Wine growers want to know, row by row, how warm and how vigorous their vines are, so that they can water and prune where it matters. Walking the rows with hand instruments takes too many people. They need a wheeled robot that finds its own way between trellised rows, carries crop sensors that look at the canopy on its right, and tags each reading with its satellite position.

It works outdoors on bare, stony soil, in full sun, dust and spray, near people. If it touches a person or a post, it must stop before anything rigid reaches them, also downhill. One person must be able to exchange the batteries in the field. It travels between estates in a van.

| Target or limit | Value |
|---|---|
| Yearly volume | 20 |
| Working speed | 1.5 km/h |
| Slope on soil | 15 degrees |
| Running time | 6 h on a charge, at an average draw of 272 W |
| Supply | 24 V; the growers' chargers give 15 A |
| Crop sensors | 1 kg, 0.9 to 1.2 m above ground |
| Satellite antenna at work | at least 1,850 mm above ground |
| Van door | 1,600 mm high |
| Length | at most 1,650 mm |
| Width, also while turning | at most 1,150 mm |
| Turning circle | at most 4.5 m |
| Stones passed under the body | 80 mm high |
| Mass | at most 180 kg |
| Stop functions | ISO 13849, PL d |
| Cost to build, without crop and navigation sensors | at most 25,000 euros |

# The design

**What the slope and the headland ask**

At the 180 kg limit, 15 degrees on soil with a rolling resistance of 0.1 takes 180 × 9.81 × (0.259 + 0.097) = 628 N. The pieces come to 176 kg without cables, which takes 615 N. For jolts I triple the wheel load: 3 × 441 N = 1,320 N.

Skid steering would be the simplest way to turn. With wheels 570 mm apart lengthwise and 690 mm across, and a grip of 0.6, scrubbing takes 0.6 × 1,766 × 0.285 / 0.69 = 438 N a side. Add half the climb, and one side needs 752 N. It would also tear up the row. So the front wheels steer.

**Four wheels that all pull**

One motor with differentials needs jointed shafts to steered, sprung wheels, and loses its pull when one wheel unloads. I give each wheel a bought 24 V, 100 W planetary gearmotor with brake and encoder. At 38 N m on a 254 mm tyre radius, four pull 598 N, 3% short of the climb; their 75 N m peak is good for 1,181 N, more than a grip of 0.6 can hold. At 19 rpm they could reach 0.5 m/s, so the safety controller stops the robot above 0.42.

The wheel's weight stays off the gearbox. The hub runs in two 6205 bearings, 37 mm from centre to centre, and the motor's shaft floats in a spline with 0.15 mm of play. The outer bearing carries 2.15 times the wheel load, 2.8 kN at the jolt, against a static rating of about 7.8 kN. Side forces at the ground, on a lever of 254 mm, can come on top and are to be tested. At a grip of 0.6 the jolt adds 0.6 × 1,320 × 254 / 37 = 5.4 kN; the sum of 8.3 kN is too much, so the bearings must be larger or sit farther apart.

**Keeping every tyre on the ground**

A rigid frame lifts a wheel in ruts, and three wheels pull only 449 N at their rating. So each wheel has an upright strut: a chromed 25 mm pillar slides in two greased bushes, 242 mm from centre to centre, against a 10 N/mm spring. Travel is 20 mm down, and up 35 mm at the rear but 20 at the front. With 35 there too, a hard nod would dip the bumper's pivot plates by 35 + 55 × 325 / 570 = 66 mm and leave only 60 for stones of 80. So the front bump stops are 15 mm longer, at the cost of travel in ruts.

Something must hold the wheel's heading. At rated torque the tyre twists the strut with 150 N × 125 mm = 19 N m. A key on the pillar would see 1.5 kN and add some 150 N of friction, over half of the spring's 250 N. A pair of hinged torque links takes the twist instead.

**Steering**

The front struts turn in ball bearings; the rear ones are locked to the frame. A worm gearmotor drives a rack through an 18 mm radius pinion. I allow 30 N m a wheel, still to be tested. Through the arms and rods that takes about 345 N at the rack, straight or at full lock. The motor gives 10 / 0.018 = 556 N, and the worm holds the setting without a brake. Reed sensors and hard stops end the stroke of 80 mm each way. A folded hood keeps mud out of the gear.

**A low battery, a dry box, a high head**

Two 12.8 V, 68 Ah lithium batteries hold 1,741 Wh; six hours at 272 W take 1,632. They lie low between the wheels in a drawer that runs out to the rear. Above them an aluminium box on rubber buffers holds computer, drivers and fuses. Two 64 W solar panels lie on the covers, but I don't count on them for the six hours.

A post on the roof carries two bought polycarbonate enclosures, for console and sensors. The crop sensors sit on a shelf at the right, their axes between 1,030 and 1,080 mm up. A fixed antenna mast of 1,850 mm can't enter the van. A telescopic one still stands 1,649 mm high when pushed in, so it folds as well.

**Stopping on touch**

A sprung bar leads the robot. It reaches about 520 mm to each side: one that ended with the body, at 385, would leave the tyres bare, which stand at 429 and reach about 509 when steered. It trips a fail-safe switch after 6 mm, and that opens two contactors in series and drops the brakes. With 50 ms of delay and a grip of 0.6, stopping downhill takes 0.42 × 0.05 s + 0.42² / (2 × 3.15) = 49 mm. I estimate 59 mm at the least before something rigid touches, so 53 remain after the trip. Both stop buttons, the bumper and the encoders report to one dual-channel controller.

**Twenty a year, without dear tools**

The cost aim rules out castings and injection moulds.

- The frame is sawn S235 tube and laser-cut plate, welded in a jig and coated. Welded 6061 would lose strength at every joint. The headstocks are bored in one pass after welding, so distortion doesn't reach the bearings.
- Hubs, sleeves, pillars, rack and pinion are C45, turned or toothed. Carriers, arms and guides are 6061, milled, turned or laser-cut.
- Electronics box, battery tray and hood are folded 5052 sheet, whose sizes can change without a tool.
- The side skins are vacuum-formed ASA, 3 mm thick; laminating each by hand costs more labour. The body looks the same after half a turn, so each of two corner shapes serves two diagonal corners. ASA grows more than the frame in the sun. The skins are located at the crown, and their 11 mm holes let them creep 3 mm past the M5 screws at the sills.
- Seam straps, sensor mount and dust guards are laser-sintered PA12.

**Cables that move**

Each motor cable hangs in a slack loop between the carrier and a tie on the main rail. A front loop is 375 mm long, and I estimate that full lock at full droop takes under 290. All entries into the electronics box are split, so leads pass with their plugs on. The 50 A main fuse sits on the battery's plus pole. The charging circuit lies ahead of the isolator, so the robot charges while switched off.

**Assembly and service**

Weld, bore and coat the frame. Build each strut on the bench and lift it into its headstock. Fit the steering, slide in the open electronics box, then lay on the skins and roof. Bolt on post, mast and head, and wire them while both ends are open. Close the box, slide in the drawer, and add covers, bumper and wheels. In service, the fuses in the box lie under a hatch below the rear cover.

**Check against the brief**

- Speed: within the motors' reach, but 1.5 km/h is 0.417 m/s and the controller trips above 0.42. The trip must be set higher by the ripple measured, and the bar's lead grow with it.
- Slope: missed at the motors' rating. At 176 kg it takes 615 N against 598, 3% over, and at 180 kg 5%. Their peak torque carries the climb, but how long they stand it must come from their maker; otherwise the robot must come down to 171 kg or get stronger motors. A hard stop downhill tips it forward if its centre of gravity, taken midway between the axles, lies above 285 / 0.6 = 475 mm; its place must be worked out.
- Running time: missed with aged or cold batteries, to be tested with new ones. New batteries have 6% to spare on paper, and age or cold will use that up. To keep the six hours the batteries must be larger, sized from their maker's figures for age and cold; drawer and mass grow with them.
- Supply: met; the charge socket takes 20 A.
- Finding its way, tagging readings: lidar, cameras and satellite receiver are aboard; the software is still to be written and tried in the rows.
- Crop sensors: height met; the shelf with 1 kg on it is to be tested on rough ground.
- Antenna: met, its base at 2,038 mm drawn out. Fore and aft only the fold's sprung clamp holds the mast, so its sway in wind is to be tested.
- Van door: met, 1,455 mm to the top of the stack light with the mast folded.
- Length: met without a rear bar, about 1,480 mm over the bumper. A rear bar that stands off some 100 mm, like the front one, makes it 1,580; whether the longer lead of both fits into the last 70 depends on the grip measured.
- Width: met, about 1,045 mm over the bar; the tyres take 860 straight and 1,010 at full lock. Side edges may stand out past the bar by 50 mm a side at most.
- Turning circle: met, about 4.0 m over the bumper. The most that width and length leave, 50 mm outward and 70 forward, would make it 4.2. The front wheels' angles don't quite share one centre, so the tyres scrub a little at full lock.
- Stones: met at rest, missed in a hard nod. The bumper's pivot plates are lowest, at 126 mm, and at 115 with all springs on their stops. With the front ones on them and the rear ones let out by 20 mm, the plates dip by 20 + 40 × 325 / 570 = 43 mm, which leaves 83. Tyres and stops squash by more than these 3 mm allow, so the pivot plates must also sit higher, by what a loaded nod shows.
- Mass: missed with the changes named in this list. The pieces come to 176 kg without cables; a rear bar like the front one, with its arm and pivot plates, adds 4.6 and makes it 181, before larger batteries. Weight must come off elsewhere, and the changed robot must be weighed.
- Stop on touch: missed at the sides, in reverse and below the front bar. Its underside is 502 mm up, so a crouching person or a low stake can meet cover or tyres first; a sensing edge must reach further down. Nothing senses a touch at the rear. A second sensing bar, as wide as the front one, must guard it, because the steered front tyres and the front bar's ends stand out past the rear tyres in reverse; it must swing clear of rear cover and drawer. In a turn the inner rear tyre cuts inside the front bar's track, so both sides need sensing edges too; all these use up some of the spare width, turning circle and length. On the bar itself only 4 mm are to spare downhill, and less grip than 0.6 uses that up; to be tested on loose soil. The bar must lead by more than 59 mm, and give way as far, by what the lowest grip measured there asks. The model that follows still lacks the stronger wheel bearings and every change named in this list, and must not be released without them.
- PL d: to be worked out from the failure data of switches, controller, contactors and brakes, then to be validated.
- Sun, dust and spray: to be tested.
- Battery exchange: met by one person, at 9 kg a battery, but 18 cover screws come out first. Larger batteries weigh more and the rear bar must be swung away, so one person must try it again with both.
- Cost: not costed; prices and hours for 20 a year must be added up against the 25,000 euros. Sawn tube, folded sheet, formed skins and bought drives serve it.

The struts have no damper but their bushes' friction, estimated at 60 N at rated torque. Whether that is enough at walking pace must be seen on stony soil; if the head keeps rocking, the struts need dampers.

design.py (build123d, millimetres) builds the pieces and their assembly, and ends with product, the parts list, where each made piece names the folder of its shop programs. Its other words: bodies: what moves as one, the first standing still; joins: how the copies of a body hold; joints: a tree, each at 0 in the pose drawn; stops: copies that meet at the end of a range; loops: pins that close a linkage; couples: gears, screws, belts and cables; rolls: how it runs on the floor; springs: their two ends; cables: drawn only; order: each copy with the way it comes from, and how far; show: about six seconds of the product at work; along: threaded on before the wire is fixed; yearly: how many are made in a year; spec: the ratings, loads, sizes and flows of such a product; drives: what moves each axis; tools: tool points with their payload. Part 1 of 6:

FILE: design.py
"""X: to its right, y: forward, z: up."""

import functools
import math

from build123d import *


# ---- Standard parts
PITCH = {3: 0.5, 4: 0.7, 5: 0.8, 6: 1, 8: 1.25, 10: 1.5, 12: 1}
CLEAR = {3: 3.4, 4: 4.5, 5: 5.5, 6: 6.6, 8: 9, 10: 11}
CAP_HEAD = {3: 5.5, 4: 7, 5: 8.5, 6: 10, 8: 13, 10: 16}  # ISO 4762
BUTTON_HEAD = {3: 5.7, 4: 7.6, 5: 9.5, 6: 10.5, 8: 14, 10: 17.5}  # ISO 7380
LOCK_NUT = {4: (7, 3.2, 5), 5: (8, 4.7, 6.2), 6: (10, 5.2, 7), 8: (13, 6.8, 9.2)}  # ISO 10511: flats, thread, height
WASHER = {5: (5.3, 15, 1.2), 6: (6.4, 12, 1.6), 8: (8.4, 16, 1.6), 10: (10.5, 20, 2)}
BUTTON_HOLE, SWITCH_HOLE, SONAR_HOLE = 22.3, 12.2, 26.8  # IEC 60947-5-1 buttons; M12 bushes; 3/4 inch pipe thread
PANEL_NUT_H, SONAR_THREAD, LEAD_IN = 5, 26.4, 0.5
EDGE_BREAK = 0.3  # on cut edges that a hand meets
DOWEL_HOLE = {4: 3.97, 8: 7.97, 16: 15.97}  # reamed for a press fit on ISO 2338 m6
DISC = (8.2, 16, 0.9, 0.09)  # DIN 2093 A: bore, outside, thickness, cone left when pressed
SHOULDER_SCREW, SHOULDER_L = {8: (13, 5.5, 6, 11), 10: (16, 7, 8, 13)}, 80  # ISO 7379: head, its height, thread, its length
CONTACT_GRIP = 0.04  # a socket's springs are drawn as its wall
PLUNGER_D, PLUNGER_PITCH, PLUNGER_THREAD, PLUNGER_PIN, PLUNGER_TRAVEL = 12, 1.5, 20, 6, 6  # index plunger

# ---- Running gear
WHEELBASE, TRACK = 570, 690
TYRE_R, KNOBS = 254, 22  # 20 x 7-10
AXLE_Y, KINGPIN_X = WHEELBASE / 2, 220  # strut axes
DROOP, BUMP, FRONT_BUMP = 20, 35, 20  # less at the front, so that a hard nod keeps the bumper's pivot plates above the stones
TOP_SPEED = 420  # mm/s: the mapping speed of 1.5 km/h, which is also the safety controller's limit
STUD_CIRCLE, PILOT_D, DISC_T = 110, 58, 5  # quad wheel, 4 x M10 on 110

# Wheel drive, along the axle from the strut's axis outward
PLATE_AT, PLATE_T, PLATE_W, PLATE_TOP, RECESS = 25, 15, 104, 111, 2
GEARBOX_L, MOTOR_L, BRAKE_L, GEARBOX_CIRCLE, SPIGOT_D = 90, 100, 30, 52, 40
SPLINE, SPLINE_FLOAT = (13, 16, 3.5), 0.15  # ISO 14, 6 x 13 x 16; the shaft floats in it, so the hub's bearings alone carry the wheel
HOUSING_AT, HOUSING_D, HOUSING_L, HOUSING_CIRCLE, GUARD_CIRCLE = PLATE_AT + PLATE_T - RECESS, 92, 63, 80, 58
BEARING_W, SPACER_L, SEAL_AT, SEAL_R, SHOULDER_R = 15, 22, 93, 17.5, 16  # 6205 and its shoulder; seal 35 x 47 x 7
HUB_AT, HUB_FACE, HUB_L = 33, 85, 99
HOUSING_OUT = [(45.48, 0), (45.98, 0.5), (45.98, 11.5), (45.48, 12), (34, 12), (34, HOUSING_L - 1), (33, HOUSING_L)]
HOUSING_IN = [(26.5, 0), (25.995, 0.5), (25.995, 52), (23.5, 52), (23.5, HOUSING_L - 1), (24, HOUSING_L)]  # K7
HUB_STEM = [(12, 0), (12.505, 1), (12.505, 57), (SHOULDER_R, 57), (SEAL_R, 60), (SEAL_R, 71), (SEAL_R + 2, 73), (69, 73), (70, 74), (70, HUB_FACE - 1)]  # k6
HUB_NOSE = [(69, HUB_FACE), (28.95, HUB_FACE), (28.95, HUB_L - 1), (27.95, HUB_L)]
HUB_IN = [(7.5, 0), (SPLINE[0] / 2, 1), (SPLINE[0] / 2, 59), (10, 59), (10, HUB_L - 4), (19, HUB_L - 4), (20, HUB_L)]
HUB_GROOVE, HUB_CLIP = (11.95, 3.7, 1.3), (4.4, 3, 2, 4, 4.2)  # DIN 471 25 x 1.2: radius, start, width; lug, back, hole, lug width, gap
BLOCK_Z, BLOCK_H, BLOCK_W, BLOCK_SCREW_Y, BLOCK_SCREW_Z = 51, 63, 64, 22, (15, 48)
BALLAST_T, BALLAST_R, BALLAST_BOLT = 20, (48, 105), 42

# Strut, heights above the ground
SPRING_Z, SPRING_D, SPRING_WIRE, SPRING_FREE, SPRING_FITTED, SPRING_COILS = TYRE_R + BLOCK_Z + BLOCK_H, 50, 5.5, 170, 145, 10
# The sleeve reaches down inside the spring, so that its greased bushes stand 242 apart: their friction is about 60 N at rated torque, a quarter of the sprung load.
SLEEVE_SKIRT, SLEEVE_L, ARM_CIRCLE, ARM_T, BUSH_L, WIPER_L, NIPPLE_AT = 88, 275, 62, 15, 25, 4, (19.8, 240)
SLEEVE_Z = SPRING_Z + SPRING_FITTED - SLEEVE_SKIRT
SLEEVE_FOOT = [(18.2, 0), (18.5, 0.3), (18.5, SLEEVE_SKIRT - 10), (19.25, SLEEVE_SKIRT - 8), (19.25, SLEEVE_SKIRT), (37.5, SLEEVE_SKIRT), (38, SLEEVE_SKIRT + 0.5)]
SLEEVE_STEM = [(38, 95.5), (37.5, 96), (22.95, 96), (22.95, 113.5), (22.45, 114), (19.99, 114), (19.99, 127), (19.8, 128), (19.8, 212), (19.99, 213), (19.99, 231),  # g6: the load turns with these rings
               (19.8, 232), (19.8, SLEEVE_L - 1), (19.2, SLEEVE_L)]
SLEEVE_MOUTH = [(16.4, 0), (16, 0.4), (16, WIPER_L), (14.5, WIPER_L), (14, WIPER_L + 0.5), (14, WIPER_L + BUSH_L), (13, WIPER_L + BUSH_L)]
SLEEVE_IN = SLEEVE_MOUTH + [(r, SLEEVE_L - z) for r, z in SLEEVE_MOUTH[::-1]]
SLEEVE_GROOVE, SLEEVE_CLIP = (18.75, 226, 1.85), (6, 4.4, 2.5, 5, 5.1)  # DIN 471 40 x 1.75
STOP_RUBBER, REBOUND_T, PILLAR_WASHER = (12.2, 18.5), 6, ((5.5, 17), 3)
PILLAR_Z, PILLAR_TOP, PILLAR_END, PILLAR_FIT, PILLAR_THREAD = TYRE_R + BLOCK_Z + 2, SLEEVE_Z + SLEEVE_L + DROOP + REBOUND_T, BLOCK_H - 2, 22, 20
PILLAR_L, ARM_Z = PILLAR_TOP - PILLAR_Z, SLEEVE_Z + SLEEVE_STEM[2][1]
PILLAR = [(10.5, 0), (11.035, 1.5), (11.035, PILLAR_END), (12.475, PILLAR_END), (12.475, PILLAR_L - 2), (11.5, PILLAR_L)]
HEADSTOCK_Z, HEADSTOCK_L, HEADSTOCK_D, STRUT_BEARING_W = SLEEVE_Z + SLEEVE_STEM[5][1], 112, 70, 12  # 61908
STRUT_SPACER = (20.5, 22.5)  # tube 45 x 2, between the inner rings
HEADSTOCK_OUT = [(34.2, 0), (34.9, 0.7), (34.9, HEADSTOCK_L - 0.7), (34.2, HEADSTOCK_L)]
HEADSTOCK_IN = [(31.5, 0), (30.99, 0.5), (30.99, HEADSTOCK_L - 0.5), (31.5, HEADSTOCK_L)]  # N7, one bore for both bearings
BORE_CLIP = (32.5, 2, 7.3, 5.5, 2.5, 8.1)  # DIN 472 62 x 2: radius, thickness, lug, back, hole, gap
HEADSTOCK_GROOVES = [(BORE_CLIP[0], z, 2.15) for z in (STRUT_BEARING_W - 0.15, HEADSTOCK_L - STRUT_BEARING_W - BORE_CLIP[1])]

# Torque links: a pair of scissors ahead of each strut keeps the wheel's heading, so the pillar only slides
LINK_L, LINK_T, LINK_W, LINK_TIP, LINK_FLANGE, LINK_PIN_L, KNEE_L = 122, 18, 32, 10.4, 1, 50, 25
LINK_Y, LINK_Z, LINK_GAP = 48, (TYRE_R + BLOCK_Z + 11, ARM_Z + ARM_T / 2), LINK_W + 2 * LINK_FLANGE + 0.1
KNEE_Y, KNEE_Z = LINK_Y + math.sqrt(LINK_L ** 2 - ((LINK_Z[1] - LINK_Z[0]) / 2) ** 2), sum(LINK_Z) / 2
link_lean = lambda rise: math.degrees(math.asin((LINK_Z[1] - LINK_Z[0] - rise) / 2 / LINK_L))
link_swing = lambda bump: [link_lean(rise) - link_lean(0) for rise in (bump, -DROOP)]
ARM_WINDOW, ARM_YOKE = (37, 72), (56, 90)

# Steering
ARM_L, ARM_SPLAY, ARM_KNEE, ROD_L, ROD_HOLES, STROKE = 200, 21, (18, 110), 178, 233, 80
INNER_LOCK, OUTER_LOCK = 28.7, 24.2
ARM_END = (ARM_L * math.sin(math.radians(ARM_SPLAY)), ARM_L * math.cos(math.radians(ARM_SPLAY)))
RACK_Y = AXLE_Y + ARM_END[1] - math.sqrt(ROD_L ** 2 - (KINGPIN_X + ARM_END[0] - ROD_HOLES / 2) ** 2)
MODULE, PINION_TEETH, RACK_GAPS, BACKLASH, PINION_BORE, PINION_KEYWAY = 2, 18, 29, 0.16, 12, 7.8
RACK_L, RACK_W, RACK_H, BALL_W, ROD_INSET, ROD_THREAD = 265, 25, 16, 14, 30, 24
RACK_Z, PINION_R = ARM_Z + ARM_T - RACK_H, MODULE * PINION_TEETH / 2
PINION_Y, ROD_Z = RACK_Y - RACK_W / 2 + MODULE - PINION_R, ARM_Z + ARM_T + WASHER[10][2] + BALL_W / 2
GUIDE_X, GUIDE_L, GUIDE_H, GUIDE_Y, GUIDE_BORE, GUIDE_THREAD = 45, 30, 27, (-6.5, 29), 18, 16
GUIDE_SCREWS, GUIDE_DOWEL, DOWEL_L, DOWEL_IN, MAGNET = [(-8, 2), (8, 2)], (0, 2), 10, 5.5, (6.1, 3)
BAR_D, BAR_L, BAR_Y, BAR_RISE, SUPPORT_H, SUPPORT_BOLT, SUPPORT_SEAT, SUPPORT_THREAD = 16, 309, 16, 17, 29, 15, 15, 16
STEER_PLATE_T, STEER_SCREWS, LIMIT_AT, LIMIT_SCREW, LIMIT_H = 5, [(x, y) for x in (-30, 30) for y in (0, -35)], (136, -15), 10, 12
YOKE_Y, YOKE_POST, YOKE_SCREW_X, YOKE_L, YOKE_GAP = 41, (30, 18, 56), 9, 45, 0.1
STEER_PLATE_Y, HOOD_Y, HOOD_H, HOOD_T = (-78, 80), (-54, 62), 86, 2  # the guard is a hood over the whole gear; y from the rack
HOOD_FOOT, HOOD_SCREW_X, HOOD_WAY = 18, 90, 72
HOOD_NOTCHES = {LIMIT_AT[0]: (10, 10), STEER_SCREWS[-1][0]: (13, 5)}  # in its rear foot, for the limit sensors' leads and the motor's screws
BRUSH_BACK, BRUSH_T, BRISTLE_T, BRUSH_Z, BRUSH_SCREW_Z, BRUSH_PILOT = 12, 1.5, 1.2, (-3, 85), (15, 70), 2.7  # a pair of strip brushes shuts each rod's way
BRUSH_PARTED = (-28, 21)  # from the rod's axis: rack, rod ends and their bolts pass between these heights
TIE_ROD = [(7, 0), (8, 1), (8, ROD_L - 2 * ROD_INSET - 1), (7, ROD_L - 2 * ROD_INSET)]

# ---- Shell. The arch runs from the sill to the roof: (length, 0) or (radius, angle)
SILL_Y, SILL_Z = 686, 205
ARCH = [(32, 0), (250, 15), (8, 0), (1150, 20), (8, 0), (265, 55)]
LAND_X, SEAM_X, LIP_X, LIP_LEAN, WALL, CREASE_R, RIDGE_R = 224, 249, 384, 1, 3, 8, 6  # the land lies under the covers
CREASE = [(-632, 205), (-628, 305), (-607, 388), (-562, 460), (-494, 530), (-402, 582), (-310, 600), (-190, 604), (0, 650)]
WHEEL_ARCH, WHEEL_ARCH_R, TONGUE_Z = (297, 255), 320, 388
RECESS_X, RECESS_TOP, RECESS_CORNER = 338, 690, (230, 545)
JOINT_AT, JOINT_LEAN, JOINT_GAP, STRAP_W, STRAP_END = (385, 565), 24, 1, 52, 12
RIVET_X, RIVET_EDGE, RIVET_D, LIP_SCREW, LIP_STRAP_T = range(275, 372, 16), 14, 3.2, (374, 575), 2
PANEL_W, PANEL_T, COVER_T, HOOP_T, HOOP_W, HOOP_X = 496, 2, 1.5, 4, 30, 221
COVER_UNDER = PANEL_T + COVER_T
HOOP_TOP, LAND_HOLE, DATUM_HOLE = COVER_UNDER + WALL + 1, 11, 5  # the shell is located at its crown, and grows 3 mm toward each sill in the sun
PANEL_FROM, PANEL_TO, CELL_FROM = 42, 870, 65  # along the arch
CELL, CELL_CLIP, CELL_T, ROW_GAP, COLUMN_GAP, ROWS = 125, 12, 0.4, 2, 3, 6
EDGE_X, MIDDLE_X, SILL_SCREW, FOOT_SCREW, EDGE_SCREWS = 236, 64, 17, 54, range(83, 830, 148)
SONAR_ROW, SONAR_SCREW_X, SONAR_MOUNT = CELL_FROM + 2 * CELL + 1.5 * ROW_GAP, 36, (88, 56, 20)
ROOF_SCREW_Y, HOOP_SCREW_Y, HOOP_SINK = (-150, -55, 55, 150), 36, 9.2
ROOF_FLAT, ROOF_END, ROOF_STEP, ROOF_SLOPE, ROOF_GASKET = 165, 207, 5.5, 20, (15, 3)  # the roof's ends step up and lap over the panels
ROOF_GROMMETS, GROMMET_HOLE = [(35, -100), (0, 100)], 50
CONDUITS, CONDUIT_L, CONDUIT_D, CLIP_REACH, LOOP_D = [(128, -150), (-135, -85)], 200, 21, 19, 13
STOP_Z, STOP_Z_RIGHT, CONTROL_Y, CONTROL_Z = 650, 612, 42, (608, 560, 510)
TOGGLES, JUNCTION_Z, JUNCTION_SCREW = [(-70, 612), (55, 612), (82, 612)], 538, 35  # the last switch frees the brakes

# ---- Frame
TUBE, TUBE_WALL, RAIL_X, RAIL_Z, RAIL_END, VENT = 30, 2, 150, 454, 602, 4
RAIL_TOP = RAIL_Z + TUBE
BEAM_W, BEAM_H, BEAM_Z, BEAM_END, HEAD_WAY, TOP_RAIL = 80, 40, 577, 262, 14, 20
LOCK_BOLT = (RAIL_X - KINGPIN_X, -85)  # from the rear strut's axis to the main rail
LOCK_HOLE, LOCK_WASHER = 13, ((4.5, 14), 3)  # the arm floats 2.5 each way on its bolt: that takes up the weldment's error and sets the toe by 1.3 degrees
CRADLE_Y, CRADLE_Z = (-140, 140), 300
SILL_T, SILL_W, SILL_END, TONGUES = 12, 40, 251, [(90, 556), (36, 530)]
TOW_EYE, TOW_EYE_R, TOW_HOLE = (95, 50), 18, 16  # two on each sill, for a shackle
SILL_UNDER = SILL_Z + SILL_SCREW - SILL_T / 2
LEG_FOOT, LEG_HEAD = 662, 584
ROOF_BAR, ROOF_BAR_END, PAD, PAD_T, PAD_BOLT = (60, 30), 254, 110, 12, 40
FLANK_STAY_D, FLANK_STAY_Z, PLUG_CROWN = 25, 575, 2.5

# Battery drawer: it runs out over the rear motors when the rear cover is off
BATTERY, BATTERY_POLES = (229, 138, 208), [(-90, 40), (90, 40)]  # BCI group 22NF
TRAY, TRAY_H, TRAY_T, DRAINS, DRAIN_D, BELT_X, BELT = (246, 285), 60, 2, (170, 140), 20, 60, (25, 1.2)
TRAY_LINER = (40, (10, 4))  # foam on the sides and ends: it centres the cases and takes up their scatter
RUNNER, RUNNER_T, RUNNER_Z, RUNNER_BAR, RUNNER_BAR_Y = 20, 3, CRADLE_Z + TUBE, (24, 8), -628
RUNNER_X, RUNNER_Y = TRAY[0] / 2 + 1.5 + RUNNER_T, (RUNNER_BAR_Y - RUNNER_BAR[0] / 2, CRADLE_Y[1] + TUBE / 2)
TRAY_STOP, NOSE, HANDLE_W, GRIP_Y = (80, 50, 4), (40, 16), 60, -585
BATTERY_PLUG_Y, BATTERY_PLUG, PLUG_TONGUE, PLUG_SCREWS, PLUG_POLE_X = -463, (37, 48, 16), (31, 14, 10), (20, 0), 8  # one half; the tongue of the other enters it
LEAD_CLAMP_Y, LEAD_CLAMP, CLAMP_SCREWS = (-275, -375), (44, 14, 14), (34, 0)
POLE_D, POLE_H, POLE_LEAD, BOOT_SPOUT, POLE_FUSE = 20, 6, 10, 30, (30, 56, 24)
TRAY_FRONT = CRADLE_Y[1] - TUBE / 2 - TRAY_STOP[2]
TRAY_Y = TRAY_FRONT - TRAY[1] / 2
KEEPER, KEEPER_Y, KEEPER_Z = 15, (-620, RUNNER_Y[1]), RUNNER_Z + 2 * RUNNER_T + TRAY_H + 1.5  # an angle over each rim of the tray holds it down
DRAWER_TRAVEL, TRAY_LUG, TRAY_LUG_AT, OUT_STOP_X = 520, (30, 20, 6), (115, 48), 128  # the front battery is free after 514; the drawer would tip after 611
OUT_STOP_Y = TRAY_Y + TRAY_LUG_AT[0] - TRAY_LUG[0] / 2 - DRAWER_TRAVEL - 3

# Electronics box: each unit's places on the deck, size and screw spacing
BEAM_TOP, BUFFER_H = BEAM_Z + BEAM_H, 20
DECK, DECK_H, DECK_T, DECK_BOLT_X, DECK_Z = (256, 784), 83.5, 2, 112, BEAM_TOP + BUFFER_H
DECK_LID, DECK_LID_H, DECK_LID_T, LID_POST_L, LID_GASKET, CORNER_GAP = (266, 794), 10, 1.5, 85, (6, 5), 0.2
HATCH_Y, HATCH_WAY, HATCH, HATCH_SCREW, HATCH_POST = -313, (192, 102), (210, 142), (140, 128), (7.1, 5)  # over fuses and contactors, under the rear cover
UNITS = {"Fuse block": ([(-46, -340)], (130, 40, 36), (110, 0)), "Fuse block 12 V": ([(66, -340)], (90, 40, 36), (70, 0)),
         "Contactor": ([(-62, -291), (9, -291)], (70, 50, 58), (58, 0)), "Charge fuse block": ([(74, -291)], (56, 40, 36), (40, 0)), "Converter 5 V": ([(74, -242)], (60, 45, 22), (40, 0)),
         "Wheel driver": ([(-86, -178), (0, -178)], (65, 80, 22), (0, 56)), "Steering driver": ([(86, -178)], (59, 75, 18), (0, 52)),
         "Solar charger": ([(-50, -94)], (140, 65, 31), (110, 0)), "Converter 12 V": ([(72, -94)], (100, 80, 39), (76, 0)),
         "Safety controller": ([(70, -10)], (100, 80, 45), (76, 0)), "IO unit": ([(-44, 77)], (150, 86, 30), (120, 0)), "Computer": ([(0, 199)], (220, 150, 62), (180, 110))}
CONTACTOR_FOOT, CLINCH = 5, (5.4, 0.9, 7.9, 2)  # clinch nut M4: shank, its length, body, its height
PORTS, PORT_PITCH, PORT_UP, PORT, DATA_PLUG = 12, 17, 24, (11, 5, 8), (15, 12, 40)  # the computer's sockets face forward, with 115 of room for plugs and bends
FAN_AT, OUTLET_AT, FAN_SCREW, FAN_HOLE, FILTER, FILTER_T = (78, 77), (0, 318), 71.5, 76, 84, 8
BOARD_AT, BOARD, BOARD_T, BOARD_HOLES, STANDOFF_H = (-54, -10), (130, 80), 1.6, [(x, y) for x in (-60, 0, 60) for y in (-35, 35)], 12
BOARD_PLUGS = {"supply": (-44, 31), "safe": (-28, 31), "brakes": (-14, 31), "fan": (14, 31), "inputs": (-18, -31), "tower": (20, -31), "lamps": (42, -31)}

# Cable entries: each lead's diameter, in the order of their holes. All are split, so that the plugs pass the bare opening first
CONSOLE_LEADS = {"video": 6, "wifi": 3, "lamps": 5, "supply": 5, "touch": 5, "mode": 4}
ROOF_LEADS = {"tower": 5, "range": 5, "range supply": 4, "stereo": 5, "stereo supply": 4, "lidar": 4, "lidar supply": 4, "left sonar": 3, "right sonar": 3, "spectral": 4, "radiometer": 3}
SENSOR_LEADS = {**ROOF_LEADS, "receiver": 4, "usb": 4}
SLOT_LEADS, SHELF_LEADS = {name: CONSOLE_LEADS[name] for name in ("video", "wifi", "lamps")}, {name: ROOF_LEADS[name] for name in ("radiometer", "spectral")}
MOTOR_LEAD_D, BATTERY_LEAD_D, TIE_Y = 8, 7, (225, -450)  # where the front and rear motor cables are tied to the main rails
DECK_LEADS = {"Rear": {"rear left": MOTOR_LEAD_D, "rear sonar": 3, "plus": BATTERY_LEAD_D, "minus": BATTERY_LEAD_D, "rear right": MOTOR_LEAD_D},
              "Front": {"front left": MOTOR_LEAD_D, "left limit": 3, "bumper": 5, "potentiometer": 4, "steering": 6, "right limit": 3, "front right": MOTOR_LEAD_D},
              "Left": {"rear panel": 5, "gauge": 4, "isolator in": BATTERY_LEAD_D, "isolator out": BATTERY_LEAD_D, "charge": 9, **CONSOLE_LEADS, "receiver supply": 4, "upper socket": 4, "lower socket": 4, "start": 4, "left stop": 5},
              "Right": {"right stop": 5, "toggle 1": 4, "toggle 2": 4, "brake release": 4, "logger": 3, "logger supply": 3, **{name: d for name, d in ROOF_LEADS.items() if name != "radiometer"}, "front panel": 5}}
ENTRY_W, ENTRY_PITCH, ENTRY_END, ENTRY_SIDE, ENTRY_RING, SLOT_PITCH, SHELF_RING, SLIT = 16, 11, 372, (130, 67), 36, 8, 5, 0.2
SHELF_WAY, SHELF_WAY_D, LEAD_WAY, LEAD_WAY_D, LOGGER_WAY_Z = (-8, 0), 14, (70, 14), 10, 445

# ---- Bumper
BUMPER_H, BUMPER_T, BUMPER_Z, BUMPER_Y, BUMPER_R, BUMPER_ARC, BUMPER_TIP = 45, 25, 525, 778, 780, 48, 215  # its ends reach past the steered tyres
STAY_W, STAY_D, STAY_FOOT = 60, 30, 722
DRAIN_Y, STAY_DRAIN = STAY_FOOT - 9, 8  # the stay drains into the arm, and out of its open tail
PIVOT_ARM, PIVOT_ARM_Z, PIVOT_BUSH, NOSE_CUT, BUMPER_CAP = (530, 723), 165, (6, 8), 45, (58, 40, 2)  # the arm's nose is cut back under the stay and capped
PIVOT = (610, PIVOT_ARM_Z - STAY_D / 2 - PIVOT_BUSH[1])  # under the arm, so that a push on the stay's foot trips the switch too
BUMPER_SWING, STOP_PIN_D, STOP_REACH = 15, 8, (-38, 68)  # the bar gives 100 mm
CHEEK_T, CHEEK_GAP, RETURN_Y, BUMPER_SWITCH_Y, SWITCH_GAP, SWITCH_L = 8, 63, 642, 545, 3, 70
RETURN_D, RETURN_WIRE, RETURN_FREE, RETURN_COILS, RETURN_WAY = 24, 3, 74, 6, (648, 40)

# ---- Head: two enclosures 378 x 278 x 125 with FL21 flanges
BOX, BOX_H, LID_H, BOX_WALL, BOX_INSET, BOX_SCREW = (378, 278), 95, 30, 3, 6, (354, 254)
LID_RIB, DIMPLE_D, DIMPLE_PITCH, DIMPLE_ROWS = (17, 2), 7, 25, (325, 225)  # moulded marks of the bosses inside the back
FLANGE, FLANGE_T, FIELD, FIELD_T, FLANGE_SCREW, FLANGE_UP = (216, 84), 6, (204, 73), 3.5, (193, 62), 46  # FL21
FLANGE_WAY, SEAT_T, GASKET, GASKET_GROOVE = (178, 50), 12, (3.2, 3), (4, 2)  # gasket and groove: width, depth
POST_D, POST_TOP, FOOT_T = 40, 1040, 6
BACK_PLATE_T, BACK_PLATE_W, BACK_PLATE_Z, BACK_BOLTS = 8, 76, (880, 1175), (58, 200)
SENSOR_Z, CONSOLE_AT, CONSOLE_TILT = 998, (-91, 979), 48
CONSOLE_PLATE, CONSOLE_BOLTS, GUSSET_T = (150, 150), (120, 110), 6
BEZEL, SCREEN, MONITOR_X, MONITOR_BODY, MONITOR_SCREW = (303, 232), (246, 184), -8, (272, 204, 42), (288, 150)
LAMP_X, LAMP_Y = 162, [97.5 - 39 * k for k in range(6)]
PLUG_X, CONSOLE_SOCKET, CABLE_SLOT, SIDE_SONAR, USB_AT, WIFI_X, WIFI_LEAN = (21, 71), -20, (-53, 16, 30), 55, (52, -6), 150, -15
TOWER_AT, TOWER_D, TOWER_BASE, TOWER_LAMP, TOWER_SCREW = (128, 53), 70, 30, 57, 22
RANGER_AT, RANGER_SCREW, RANGER_UP = (-10, 70), 16, 43
STEREO_UP, STEREO_SCREW, LIDAR_UP, LIDAR_SCREW = 35, 50, -63, 45
RECEIVER_AT, RECEIVER_SCREW = (115, -20), 50
SHELF_TOP, SHELF_T, SHELF_L, SHELF_BOLTS = 57, 4, 142, (25, 15)
RADIOMETER_AT, SADDLE_AT, SADDLE_L, SADDLE_SCREW, SPECTRAL_AT = (-42, 23), 24, 66, 20, (115, 2)

# Mast
MAST_X, MAST_Z, MAST_TOP, MAST_D, INNER_D = -42, 1105, 1590, 25, 20
FOLD_AT, FOLD_PIN_R, FOOT_W, FOOT_H, FRICTION_T, FOLD_HOLE = (-14, 1155), 30, 32, 40, 2, 8.1
FOLD_LOCK_R, PLUNGER_GAP = 62, 0.5
MAST_Y = POST_D / 2 - FRICTION_T - FOOT_W / 2
COLLAR_Z, COLLAR_L, GUIDE_BUSH_L, INNER_Z = 1559, 50, 50, 1115
COLLAR_SEAT = MAST_TOP - COLLAR_Z
COLLAR_OUT = [(20, 0), (21, 1), (21, 4), (19, 6), (19, 32), (15.5, COLLAR_L - 1), (14.5, COLLAR_L)]
COLLAR_IN = [(13, 0), (12.6, 0.6), (12.6, COLLAR_SEAT), (10.15, COLLAR_SEAT), (10.15, COLLAR_L - 0.5), (10.6, COLLAR_L)]
COLLAR_GROOVES = [(11.6, z, 2.6) for z in (35, 42)]  # O-rings 20 x 2, squeezed by a fifth
INNER_L, INNER_WALL = COLLAR_Z + COLLAR_L - INNER_Z, 1.5
RING_LEAD, RING_LEAD_ANGLE, RING_LEAD_R = 2.5, 15, (2, 0.3)  # ISO 3601-2 lead-in for the O-rings on the inner tube's top: length, angle, radii at its foot and tip
MAST_BUSH_OUT = [(10.8, 0), (11.3, 0.5), (11.3, GUIDE_BUSH_L - 0.5), (10.8, GUIDE_BUSH_L)]
STUD_OUT = [(8, 0), (8.38, 1), (8.38, 20), (14, 20), (14, 24), (6.3, 24), (6.3, 28), (7.94, 28), (7.94, 43), (6.4, 44.5)]  # 5/8-11 antenna thread
TIE_Z, LEAD_D, ANTENNA_PITCH = (1275, 1490), 4, 2.309
MAST_TRAVEL = MAST_TOP - INNER_Z - GUIDE_BUSH_L

ON = (Align.CENTER, Align.CENTER, Align.MIN)
UNDER = (Align.CENTER, Align.CENTER, Align.MAX)
CUT = Mode.SUBTRACT


# ---- Helpers
def sin(angle):
    return math.sin(math.radians(angle))


def cos(angle):
    return math.cos(math.radians(angle))


def at(origin, z, x=None):
    """A place whose z axis points along z."""
    return Plane(origin, x_dir=x or ((0, 0, 1) if abs(z[0]) > 0.9 else (1, 0, 0)), z_dir=z).location


def ring_of(circle, start=45, count=4):
    return [(circle / 2 * cos(start + k * 360 / count), circle / 2 * sin(start + k * 360 / count)) for k in range(count)]


def in_ring(leads, circle=ENTRY_RING):
    """Each lead's place and diameter in a round entry."""
    return dict(zip(leads, zip(ring_of(circle, 90, len(leads)), leads.values())))


def in_row(leads, pitch=ENTRY_PITCH):
    """Each lead's place and diameter in a long entry."""
    return {name: ((pitch * (k - (len(leads) - 1) / 2), 0), d) for k, (name, d) in enumerate(leads.items())}


def corners(size):
    """The corners of a centred rectangle; two points if one side is 0."""
    return sorted({(i * size[0] / 2 + 0.0, j * size[1] / 2 + 0.0) for i in (-1, 1) for j in (-1, 1)})


def half(points):
    """Half of a turned section: (radius, height)."""
    with BuildSketch(Plane.XZ) as section:
        with BuildLine():
            Polyline(*points, close=True)
        make_face()
    return section.sketch


def holes(places, d, depth, top=0):
    """Holes down the z axis of each place; a point (x, y) lies at the height top."""
    with Locations(*[p if isinstance(p, Location) else Pos(*p, top) for p in places]):
        Cylinder(d / 2, depth, align=UNDER, mode=CUT)


def tapped(places, d, depth, top=0):
    """Blind threads, drilled three pitches deeper."""
    core, deep = (d - PITCH[d]) / 2, depth + 3 * PITCH[d]
    for p in places:
        p = p if isinstance(p, Location) else Pos(*p, top)
        add(Solid.revolve(half([(0, 0), (d / 2, 0), (d / 2, -depth), (core, -depth), (core, -deep), (0, -deep - 0.6 * core)]).face(), 360, Axis.Z).moved(p), mode=CUT)


def dowel_seat(place):
    """A blind reamed hole for a dowel of 4."""
    radius, deep = DOWEL_HOLE[4] / 2, DOWEL_IN + 1
    add(Solid.revolve(half([(0, 0), (radius, 0), (radius, -deep), (0, -deep - 0.6 * radius)]).face(), 360, Axis.Z).moved(place), mode=CUT)


def groove(radius, start, width, to):
    return half([(radius, start), (to, start), (to, start + width), (radius, start + width)])


def slab(size, height, radius, z=0, centre=(0, 0), mode=Mode.ADD):
    """A block with round upright corners."""
    with BuildSketch(Plane.XY.offset(z)) as outline:
        with Locations(centre):
            RectangleRounded(*size, radius)
    extrude(outline.sketch, height, mode=mode)


def arch_at(s, depth=0.0):
    """y, z and the heading from upright at s along the rear half of the arch, depth under its skin."""
    y, z, a = -SILL_Y, SILL_Z, 0.0
    for size, turn in ARCH + [(1e4, 0)]:
        run = min(s, math.radians(turn) * size if turn else size)
        if turn:
            b = a + math.degrees(run / size)
            y, z, a = y + size * (cos(a) - cos(b)), z + size * (sin(b) - sin(a)), b
        else:
            y, z = y + run * sin(a), z + run * cos(a)
        s -= run
        if s <= 0:
            break
    return y + depth * cos(a), z - depth * sin(a), a


ARCH_BREAKS = [sum(math.radians(turn) * size if turn else size for size, turn in ARCH[:k + 1]) for k in range(len(ARCH))]
ROOF_Z, ARCH_HALF = arch_at(ARCH_BREAKS[-1])[1], ARCH_BREAKS[-1] - arch_at(ARCH_BREAKS[-1])[0]
ROOF_TOP = ROOF_Z - PANEL_T
PAD_Z = ROOF_Z - COVER_UNDER - PAD_T
ROOF_BAR_Z = PAD_Z - ROOF_BAR[1]
SILL_ORIGIN = Pos(0, -SILL_Y, SILL_Z)


def on_arch(x, s, depth=0.0):
    """A place on the arch, z outward, measured from the middle of the sill."""
    y, z, a = arch_at(s, depth)
    return at((x, y + SILL_Y, z - SILL_Z), (0, -cos(a), sin(a)), (1, 0, 0))


def arch_band(start, end, outer, inner, x=0):
    """The side profile of a strip that follows the arch, between two depths."""
    stops = [start, *(s for s in ARCH_BREAKS if start < s < end), end]
    spot = lambda s, depth: tuple(on_arch(0, s, depth).position)[1:]
    with BuildSketch(Plane.YZ.offset(x)) as band:
        with BuildLine():
            for depth in (outer, inner):
                for a, b in zip(stops, stops[1:]):
                    if abs(arch_at(a)[2] - arch_at(b)[2]) < 1e-6:
                        Line(spot(a, depth), spot(b, depth))
                    else:
                        ThreePointArc(spot(a, depth), spot((a + b) / 2, depth), spot(b, depth))
            for s in (start, end):
                Line(spot(s, outer), spot(s, inner))
        make_face()
    return band.sketch


def arc_slot(centre, radius, start, sweep, width):
    """A curved slot, cut from the sketch at hand."""
    ends = [(centre[0] + radius * cos(a), centre[1] + radius * sin(a)) for a in (start, start + sweep / 2, start + sweep)]
    SlotArc(Edge.make_three_point_arc(*ends), width, mode=CUT)


# ---- Side shells: one skin a side, parted into a flank and two corners
STATIONS = 30


@functools.cache
def crease():
    return Edge.make_spline([(0, y, z) for y, z in CREASE], tangents=[(0, 0, 1), (0, 1, 0)])


def skin_spot(k, x):
    """The skin at station k of the rear half: a land with 1 degree of draft, a round shoulder, then straight to the crease."""
    y, z, a = arch_at(ARCH_HALF * k / STATIONS, COVER_UNDER + 0.2 + (x - LAND_X) * sin(1))
    lip = crease() @ (k / STATIONS)
    shoulder = lambda u: math.log(1 + math.exp((u - 0.21) / 0.045)) - math.log(1 + math.exp(-0.21 / 0.045))
    fall = shoulder((x - SEAM_X) / (LIP_X + sin(LIP_LEAN) * (lip.Z - SILL_Z) - SEAM_X)) / shoulder(1)
    return Vector(x, y + fall * (lip.Y - y), z + fall * (lip.Z - z))


def skin_normal(k, x):
    along = skin_spot(min(k + 0.05, STATIONS), x) - skin_spot(max(k - 0.05, 0), x)
    if k in (0, STATIONS):
        along = Vector(0, k, STATIONS - k)
    return (skin_spot(k, x + 0.5) - skin_spot(k, x - 0.5)).cross(along).normalized()


@functools.cache
def skin(depth):
    """The right side as one body, depth under its outer face."""
    sections = []
    for x in range(210, 411, 10):
        rear = []
        for k in range(STATIONS + 1):
            n = skin_normal(k, x)
            rear.append(skin_spot(k, x) - Vector(0, n.Y, n.Z) * (depth / (n.Y ** 2 + n.Z ** 2)))
        rear.insert(0, Vector(x, rear[0].Y, 2 * rear[0].Z - rear[1].Z))
        points = rear + [Vector(x, -p.Y, p.Z) for p in rear[-2::-1]]
        sections.append(Wire([Edge.make_spline(points, parameters=list(range(len(points)))), Edge.make_line(points[-1], points[0])]))
    return Solid.make_loft(sections).split(Plane((LIP_X - depth, 0, SILL_Z), z_dir=(-cos(LIP_LEAN), 0, sin(LIP_LEAN))))


def recess(depth):
    """The gabled recess between the wheel arches, with drafted walls."""
    y, z = RECESS_CORNER
    gable = lambda x, g: Wire.make_polygon([(x, 0, RECESS_TOP + 1.18 * g), (x, -y - g, z + 0.56 * g), (x, -y - g, 150), (x, y + g, 150), (x, y + g, z + 0.56 * g)])
    return Solid.make_loft([gable(RECESS_X - depth, 0.85 * depth), gable(RECESS_X + 100 - depth, 0.85 * depth + 16)], True)


@functools.cache
def mould_face(depth):
    """The skin with its crease rounded and its recess sunk."""
    on_crease = lambda box: box.min.X > RECESS_X + 5 and box.max.Z > TONGUE_Z and box.size.Y > 1
    on_ridge = lambda box: on_crease(box) and box.min.Z > RECESS_CORNER[1] - 10 and -box.min.Y < RECESS_CORNER[0] + 15
    rear = skin(depth).split(Plane.XZ).solid()
    rear = rear.fillet(CREASE_R - depth, [e for e in rear.edges() if on_crease(e.bounding_box())]).cut(recess(depth)).solid()
    rear = rear.fillet(RIDGE_R - depth, [e for e in rear.edges() if on_ridge(e.bounding_box())])
    return rear.fuse(rear.mirror(Plane.XZ)).solid()


def joint_plane(end, offset=0.0):
    """The plane of the seam at the rear (end = -1) or front corner; z points to the corner."""
    return Plane((0, end * JOINT_AT[0], JOINT_AT[1]), x_dir=(1, 0, 0), z_dir=(0, end * cos(JOINT_LEAN), -sin(JOINT_LEAN))).offset(offset)


@functools.cache
def rivets(end):
    """The row of rivets beside a seam, z outward."""
    row, plane = [], joint_plane(-1, -RIVET_EDGE)
    for x in RIVET_X:
        low, high = 5.0, 25.0
        while high - low > 1e-4:
            k = (low + high) / 2
            low, high = (k, high) if (skin_spot(k, x) - plane.origin).dot(plane.z_dir) > 0 else (low, k)
        p, n = skin_spot(k, x), skin_normal(k, x)
        row.append(Plane((p.X, -end * p.Y, p.Z), z_dir=(n.X, -end * n.Y, n.Z)).location)
    return row


def on_recess(y, z):
    return at((RECESS_X, y, z), (1, 0, 0), (0, 1, 0))


def on_lip(end):
    """Beside a seam on the wheel arch's lip; x runs along the lip to the corner, z outward."""
    y, z = LIP_SCREW
    along = Vector(0, end * (z - WHEEL_ARCH[1]), WHEEL_ARCH[0] - y)
    return at((LIP_X + (z - SILL_Z) * sin(LIP_LEAN) / cos(LIP_LEAN), end * y, z), (cos(LIP_LEAN), 0, -sin(LIP_LEAN)), along + Vector(along.Z * sin(LIP_LEAN) / cos(LIP_LEAN), 0, 0))


def on_land(stations):
    """Places on the right land, at these distances from both sills."""
    return [Rot(0, 0, 90 - 90 * side) * SILL_ORIGIN * on_arch(side * EDGE_X, s) for side in (1, -1) for s in stations]


@functools.cache
def side_shell():
    with BuildPart() as shell:
        add(mould_face(0).cut(mould_face(WALL)))
        split(bisect_by=Plane.YZ.offset(LAND_X))
        split(bisect_by=Plane.XY.offset(SILL_Z))
        with BuildSketch(Plane.YZ.offset(SEAM_X)):
            with Locations(WHEEL_ARCH, (-WHEEL_ARCH[0], WHEEL_ARCH[1])):
                Circle(WHEEL_ARCH_R)
            with Locations((0, TONGUE_Z)):
                Rectangle(100, 100, align=(Align.CENTER, Align.MAX))
        extrude(amount=200, mode=CUT)
        holes(on_land([SILL_SCREW, FOOT_SCREW, *EDGE_SCREWS, ARCH_HALF + ROOF_SCREW_Y[0]]), LAND_HOLE, 3 * WALL)
        holes(on_land([ARCH_HALF + ROOF_SCREW_Y[1]]), DATUM_HOLE, 3 * WALL)
    return shell.part


def corner_shell(end):
    with BuildPart() as corner:
        add(side_shell())
        split(bisect_by=joint_plane(end, JOINT_GAP / 2))
    return corner.part


def make_corner_a():
    return corner_shell(-1)


def make_corner_b():
    return corner_shell(1)


LEFT_HOLES = {BUTTON_HOLE: [(0, STOP_Z), *((y, z) for z in CONTROL_Z for y in (-CONTROL_Y, CONTROL_Y))]}
RIGHT_HOLES = {BUTTON_HOLE: [(0, STOP_Z_RIGHT)], SWITCH_HOLE: [*TOGGLES, (0, LOGGER_WAY_Z)], CLEAR[4]: [(-JUNCTION_SCREW, JUNCTION_Z), (JUNCTION_SCREW, JUNCTION_Z)]}


def flank(openings):
    with BuildPart() as panel:
        add(side_shell())
        for end in (-1, 1):
            split(bisect_by=joint_plane(end, -JOINT_GAP / 2), keep=Keep.BOTTOM)
        holes([p * Pos(0, 0, 2) for end in (-1, 1) for p in rivets(end)], RIVET_D + 0.1, WALL + 4)
        holes([on_lip(end) * Pos(0, 0, 1) for end in (-1, 1)], CLEAR[4], WALL + 2)
        for d, spots in openings.items():
            holes([on_recess(y, z) * Pos(0, 0, 1) for y, z in spots], d, WALL + 2)
    return panel.part


def make_left_flank():
    return flank(LEFT_HOLES)


def make_right_flank():
    return flank(RIGHT_HOLES)


def seam_strap(end):  # backs the seam: bonded to the corner, riveted to the flank
    with BuildPart() as strap:
        with Locations(joint_plane(end).location * Pos(RIVET_X[0] - 16, -end * 110, 0)):
            band = Box(RIVET_X[-1] - RIVET_X[0] + 24, 220, STRAP_W, align=(Align.MIN, Align.CENTER, Align.CENTER), mode=Mode.PRIVATE)
        add(skin(WALL + 0.1).intersect(band))
        add(skin(2 * WALL), mode=CUT)
        last = Plane(rivets(end)[-1])
        down = Vector(1, 0, 0) - last.z_dir * last.z_dir.X
        split(bisect_by=Plane(last.origin, z_dir=down).offset(STRAP_END), keep=Keep.BOTTOM)  # its lower end is square to the skin
        holes(rivets(end), RIVET_D + 0.1, 3 * WALL)
    return strap.part


def make_seam_strap_a():
    return seam_strap(-1)


def make_seam_strap_b():
    return seam_strap(1)


def make_lip_strap():  # bonded to the corner's lip, screwed to the flank's
    with BuildPart() as strap:
        slab((44, 11), LIP_STRAP_T, 4, centre=(15, 0))
        holes([(0, 0)], CLEAR[4], LIP_STRAP_T, LIP_STRAP_T)
    return strap.part


# ---- Centre covers, built from the middle of the sill
COVER_EDGE = [(x, s) for x in (-EDGE_X, EDGE_X) for s in EDGE_SCREWS]
COVER_FOOT = [(x, FOOT_SCREW) for x in (-EDGE_X, EDGE_X)]
COVER_MIDDLE = [(x, FOOT_SCREW) for x in (-MIDDLE_X, MIDDLE_X)]
COVER_SILL = [(x, SILL_SCREW) for x in (-EDGE_X, -MIDDLE_X, MIDDLE_X, EDGE_X)]
SONAR_SCREWS = [(x, SONAR_ROW) for x in (-SONAR_SCREW_X, SONAR_SCREW_X)]
SONAR_LEAD, PANEL_LEAD, PANEL_BOSS = (-MIDDLE_X, SONAR_ROW), (0, PANEL_TO - 25), (20, 8)
COVER_HOLES = {CLEAR[4]: COVER_EDGE + SONAR_SCREWS, CLEAR[5]: COVER_FOOT + COVER_MIDDLE + COVER_SILL, 12: [SONAR_LEAD], PANEL_BOSS[0] + 4: [PANEL_LEAD]}


def arch_holes(spots, d):
    holes([on_arch(x, s, -1) for x, s in spots], d, HOOP_TOP + HOOP_T + 2)


def break_rim(sheet, t):
    """Breaks the edges round the outline of a sheet of thickness t, on both faces."""
    corner = lambda edge: abs(edge.length - t) < 1e-3
    rim = [face for face in sheet.faces().filter_by(GeomType.PLANE) if any(map(corner, face.edges()))]
    chamfer([edge for face in rim for edge in face.edges() if not corner(edge)], EDGE_BREAK)


def make_centre_cover():
    with BuildPart() as cover:
        extrude(arch_band(0, PANEL_TO, PANEL_T, COVER_UNDER), PANEL_W / 2, both=True)
        break_rim(cover, COVER_T)
        for d, spots in COVER_HOLES.items():
            arch_holes(spots, d)
    return cover.part


def solar_laminate(sonar):
    with BuildPart() as laminate:
        extrude(arch_band(PANEL_FROM, PANEL_TO, 0, PANEL_T), PANEL_W / 2, both=True)
        with Locations(on_arch(*PANEL_LEAD, PANEL_T)):
            Cylinder(PANEL_BOSS[0] / 2, PANEL_BOSS[1], align=UNDER)  # the potted joint keeps the lead off the cover's edge
        arch_holes(COVER_EDGE + SONAR_SCREWS * sonar, CLEAR[4])
        arch_holes(COVER_FOOT + COVER_MIDDLE, CLEAR[5])
        if sonar:
            arch_holes([SONAR_LEAD], 8)
    return laminate.part

def solar_cells(sonar):
    """3 x 6 cells, each cut in two, and the tabs that string them."""
    width, end, step = 3 * CELL + 2 * COLUMN_GAP, CELL_FROM + ROWS * (CELL + ROW_GAP) - ROW_GAP, (CELL + COLUMN_GAP) / 2
    with BuildPart() as cells:
        extrude(arch_band(CELL_FROM, end, -CELL_T, 0), width / 2, both=True)
        for k in range(-2, 3):
            extrude(arch_band(CELL_FROM - 1, end - 16, -2, 1, k * step), 1, both=True, mode=CUT)
            extrude(arch_band(end - 15, end + 1, -2, 1, k * step), 1, both=True, mode=CUT)
        with BuildSketch(*[Plane(on_arch(0, CELL_FROM - ROW_GAP / 2 + row * (CELL + ROW_GAP))) for row in range(ROWS + 1)]):
            with GridLocations(step, 0, 7, 1):
                Rectangle(step - 1, ROW_GAP + 0.2)
            with GridLocations(2 * step, 0, 4, 1):
                RegularPolygon(CELL_CLIP + ROW_GAP, 4)
        extrude(amount=2, both=True, mode=CUT)
        if sonar:
            arch_holes(SONAR_SCREWS, 6)
    return cells.part


def make_rear_panel():
    return solar_laminate(True)


def make_rear_cells():
    return solar_cells(True)


def make_front_panel():
    return solar_laminate(False)


def make_front_cells():
    return solar_cells(False)


CLIP_SIDES = [(x + dx, y, side) for (x, y), side in zip(CONDUITS, (1, -1)) for dx in (-50, 50)]
CLIPS = [(x, y + side * CLIP_REACH) for x, y, side in CLIP_SIDES]
ROOF_SCREWS = [(x, y) for x in (-EDGE_X, EDGE_X) for y in ROOF_SCREW_Y]
ROOF_HOLES = {CLEAR[4]: ROOF_SCREWS + CLIPS, CLEAR[8]: corners((2 * PAD_BOLT,) * 2), GROMMET_HOLE: ROOF_GROMMETS}


def make_roof():
    foot, crown = ROOF_FLAT, ROOF_FLAT + ROOF_STEP * cos(ROOF_SLOPE) / sin(ROOF_SLOPE)
    back = COVER_T * sin(ROOF_SLOPE / 2) / cos(ROOF_SLOPE / 2)
    with BuildPart() as roof:
        with BuildSketch(Plane.YZ):
            Polygon((0, 0), (foot, 0), (crown, ROOF_STEP), (ROOF_END, ROOF_STEP), (ROOF_END, ROOF_STEP + COVER_T), (crown - back, ROOF_STEP + COVER_T), (foot - back, COVER_T), (0, COVER_T), align=None)
            for corner, radius in (((foot, 0), 2), ((crown, ROOF_STEP), 1), ((crown - back, ROOF_STEP + COVER_T), 2), ((foot - back, COVER_T), 1)):
                fillet(vertices().sort_by_distance(corner)[0], radius * COVER_T)
            mirror(about=Plane.YZ)
        extrude(amount=PANEL_W / 2, both=True)
        break_rim(roof, COVER_T)
        for d, spots in ROOF_HOLES.items():
            holes(spots, d, COVER_T, COVER_T)
    return roof.part


def make_hoop():  # the covers' screws clamp the side shell's land on it
    with BuildPart() as hoop:
        extrude(arch_band(0, ARCH_HALF, HOOP_TOP, HOOP_TOP + HOOP_T), HOOP_W, dir=(1, 0, 0))
        x = EDGE_X - HOOP_X
        arch_holes([(x, SILL_SCREW)], CLEAR[5])
        arch_holes([(x, FOOT_SCREW)], 5)
        arch_holes([(x, s) for s in (*EDGE_SCREWS, *(ARCH_HALF - y for y in ROOF_SCREW_Y if y > 0))], 4)
        with Locations(on_arch(x, ARCH_HALF - HOOP_SCREW_Y, HOOP_TOP)):
            CounterSinkHole(CLEAR[4] / 2, HOOP_SINK / 2, HOOP_T + 1, 90)
        mirror(about=Plane.XZ.offset(-SILL_Y))
        break_rim(hoop, HOOP_T)
    return hoop.part


SONAR_SEAT = Pos(0, 9, 28) * Rot(arch_at(SONAR_ROW)[2], 0, 0)  # level, looking back


def make_sonar_mount():
    length, width, height = SONAR_MOUNT
    with BuildPart() as mount:
        with BuildSketch(Plane.XY.offset(-1)):
            Rectangle(length, width)
            chamfer(vertices(), 11)
        extrude(amount=height + 1)
        fillet(mount.edges().group_by(Axis.Z)[-1], 3)
        with Locations(SONAR_SEAT):
            Cylinder(18, 20, align=UNDER)
        with Locations((0, 0, -ARCH[3][0])):
            Cylinder(ARCH[3][0] + CELL_T, 2 * length, rotation=(0, 90, 0), mode=CUT)
        holes([SONAR_SEAT], SONAR_THREAD + 0.2, 18)
        holes([(x, 0) for x, _ in SONAR_SCREWS], CLEAR[4], height + 1, height)
        holes([at((-length / 2, 10, 12), (-1, 0, 0))], 6, length / 2)  # the lead's way
    return mount.part


# ---- Frame: welded tube
def box_tube(size, length, mitres=(0, 0)):
    """A length of rectangular tube up z, with a mitre at each end."""
    with BuildPart() as tube:
        with BuildSketch(Plane.XY.offset(-size[1])):
            RectangleRounded(*size, 1.5 * TUBE_WALL)
            RectangleRounded(size[0] - 2 * TUBE_WALL, size[1] - 2 * TUBE_WALL, TUBE_WALL / 2, mode=CUT)
        extrude(amount=length + 2 * size[1])
        for z, keep, mitre in zip((0, length), (Keep.TOP, Keep.BOTTOM), mitres):
            split(bisect_by=Plane((0, 0, z), z_dir=(0, -sin(mitre), cos(mitre))), keep=keep)
    return tube.part


def vented_tube(length, size=(TUBE, TUBE), mitre=0):
    with BuildPart() as tube:
        add(box_tube(size, length, (mitre, mitre)))
        holes([at((0, -size[1] / 2, length / 2), (0, -1, 0))], VENT, TUBE_WALL)
    return tube.part


def across(size, spots):
    """Places on the +y face of a tube, at (x, z)."""
    return [at((x, size[1] / 2, z), (0, 1, 0)) for x, z in spots]


SUPPORT_BOLT_Y = [RACK_Y + BAR_Y + d for d in (-SUPPORT_BOLT, SUPPORT_BOLT)]
LEG_RISE = RAIL_Z - SILL_UNDER - SILL_T
LEG_LEAN, LEG_L = math.degrees(math.atan2(LEG_FOOT - LEG_HEAD, LEG_RISE)), math.hypot(LEG_FOOT - LEG_HEAD, LEG_RISE)


def make_main_rail():
    with BuildPart() as rail:
        add(box_tube((TUBE, TUBE), 2 * RAIL_END))
        bolts = across((TUBE, TUBE), [(0, RAIL_END - y) for y in SUPPORT_BOLT_Y])
        lock = across((TUBE, TUBE), [(0, RAIL_END + AXLE_Y - LOCK_BOLT[1])])
        holes(bolts, CLEAR[6], TUBE_WALL)
        holes(lock, CLEAR[8], TUBE_WALL)
        holes([p * Pos(0, 0, TUBE_WALL - TUBE) for p in bolts + lock], HEAD_WAY, TUBE_WALL)  # the heads pass the lower wall
    return rail.part


def make_leg():
    return vented_tube(LEG_L, mitre=LEG_LEAN)


def make_cradle_post():
    return vented_tube(RAIL_Z - CRADLE_Z - TUBE)


def make_cradle_tube():
    return box_tube((TUBE, TUBE), 2 * RAIL_X + TUBE)


def make_beam_post():  # as wide as the beam, to take the struts' pitching moment
    return vented_tube(BEAM_Z - RAIL_TOP, (TUBE, BEAM_W))


def make_top_rail():  # with the main rail it makes a girder from beam to beam
    return vented_tube(AXLE_Y - BEAM_W / 2 - TUBE / 2, (TOP_RAIL, TOP_RAIL))


def make_roof_post():
    return vented_tube(ROOF_BAR_Z - RAIL_TOP)


FLANK_STAY_L = RECESS_X - WALL - PLUG_CROWN - RAIL_X - TUBE / 2


def make_flank_stay():  # takes a blow on the stop button
    return sleeve((FLANK_STAY_D / 2 - TUBE_WALL, FLANK_STAY_D / 2), FLANK_STAY_L)


def make_roof_bar():
    return box_tube(ROOF_BAR, 2 * ROOF_BAR_END)


def make_axle_beam():
    size = (BEAM_W, BEAM_H)
    with BuildPart() as beam:
        add(box_tube(size, 2 * BEAM_END))
        holes(across(size, [(0, BEAM_END + s * KINGPIN_X) for s in (-1, 1)]), HEADSTOCK_D, BEAM_H)
        buffers = across(size, [(0, BEAM_END + s * DECK_BOLT_X) for s in (-1, 1)])
        holes(buffers, CLEAR[6], TUBE_WALL)
        holes([p * Pos(0, 0, TUBE_WALL - BEAM_H) for p in buffers], HEAD_WAY, TUBE_WALL)  # each screw's head passes one wall and bears on the other
    return beam.part


def make_headstock():
    with BuildPart() as headstock:
        revolve(half(HEADSTOCK_OUT + HEADSTOCK_IN[::-1]), Axis.Z)
        for ring in HEADSTOCK_GROOVES:
            revolve(groove(*ring, 30), Axis.Z, mode=CUT)
    return headstock.part


SILL_FACE, SILL_NOTCH = SILL_Y - COVER_UNDER, HOOP_TOP + HOOP_T - COVER_UNDER


def sill(tongues):
    """Built from the middle of its outer face; the hoops and the shell's lands stand in its end notches."""
    with BuildPart() as bar:
        with BuildSketch():
            Rectangle(2 * SILL_END, SILL_W, align=(Align.CENTER, Align.MIN))
            with Locations((-SILL_END, 0), (SILL_END, 0)):
                Rectangle(2 * (SILL_END - HOOP_X + 1), 2 * SILL_NOTCH, mode=CUT)
            for width, y in tongues:
                Rectangle(width, SILL_FACE - y, align=(Align.CENTER, Align.MIN))
            with Locations((0, TOW_EYE[1])), GridLocations(2 * TOW_EYE[0], 0, 2, 1):
                Rectangle(2 * TOW_EYE_R, TOW_EYE_R, align=(Align.CENTER, Align.MAX))
                Circle(TOW_EYE_R)
                Circle(TOW_HOLE / 2, mode=CUT)
        extrude(amount=SILL_T)
        chamfer(bar.edges().filter_by(GeomType.CIRCLE).filter_by(lambda edge: abs(2 * edge.radius - TOW_HOLE) < 1e-3), LEAD_IN)
        tapped([at((x, SILL_NOTCH * (abs(x) > HOOP_X), SILL_T / 2), (0, -1, 0)) for x, _ in COVER_SILL], 5, 17)
        if tongues:
            holes([(0, SILL_FACE - BUMPER_SWITCH_Y)], 12, SILL_T, SILL_T)
            holes([(0, SILL_FACE - RETURN_Y)], DOWEL_HOLE[16], SILL_T, SILL_T)
    return bar.part


def make_rear_sill():
    return sill([])


def make_front_sill():
    return sill(TONGUES)
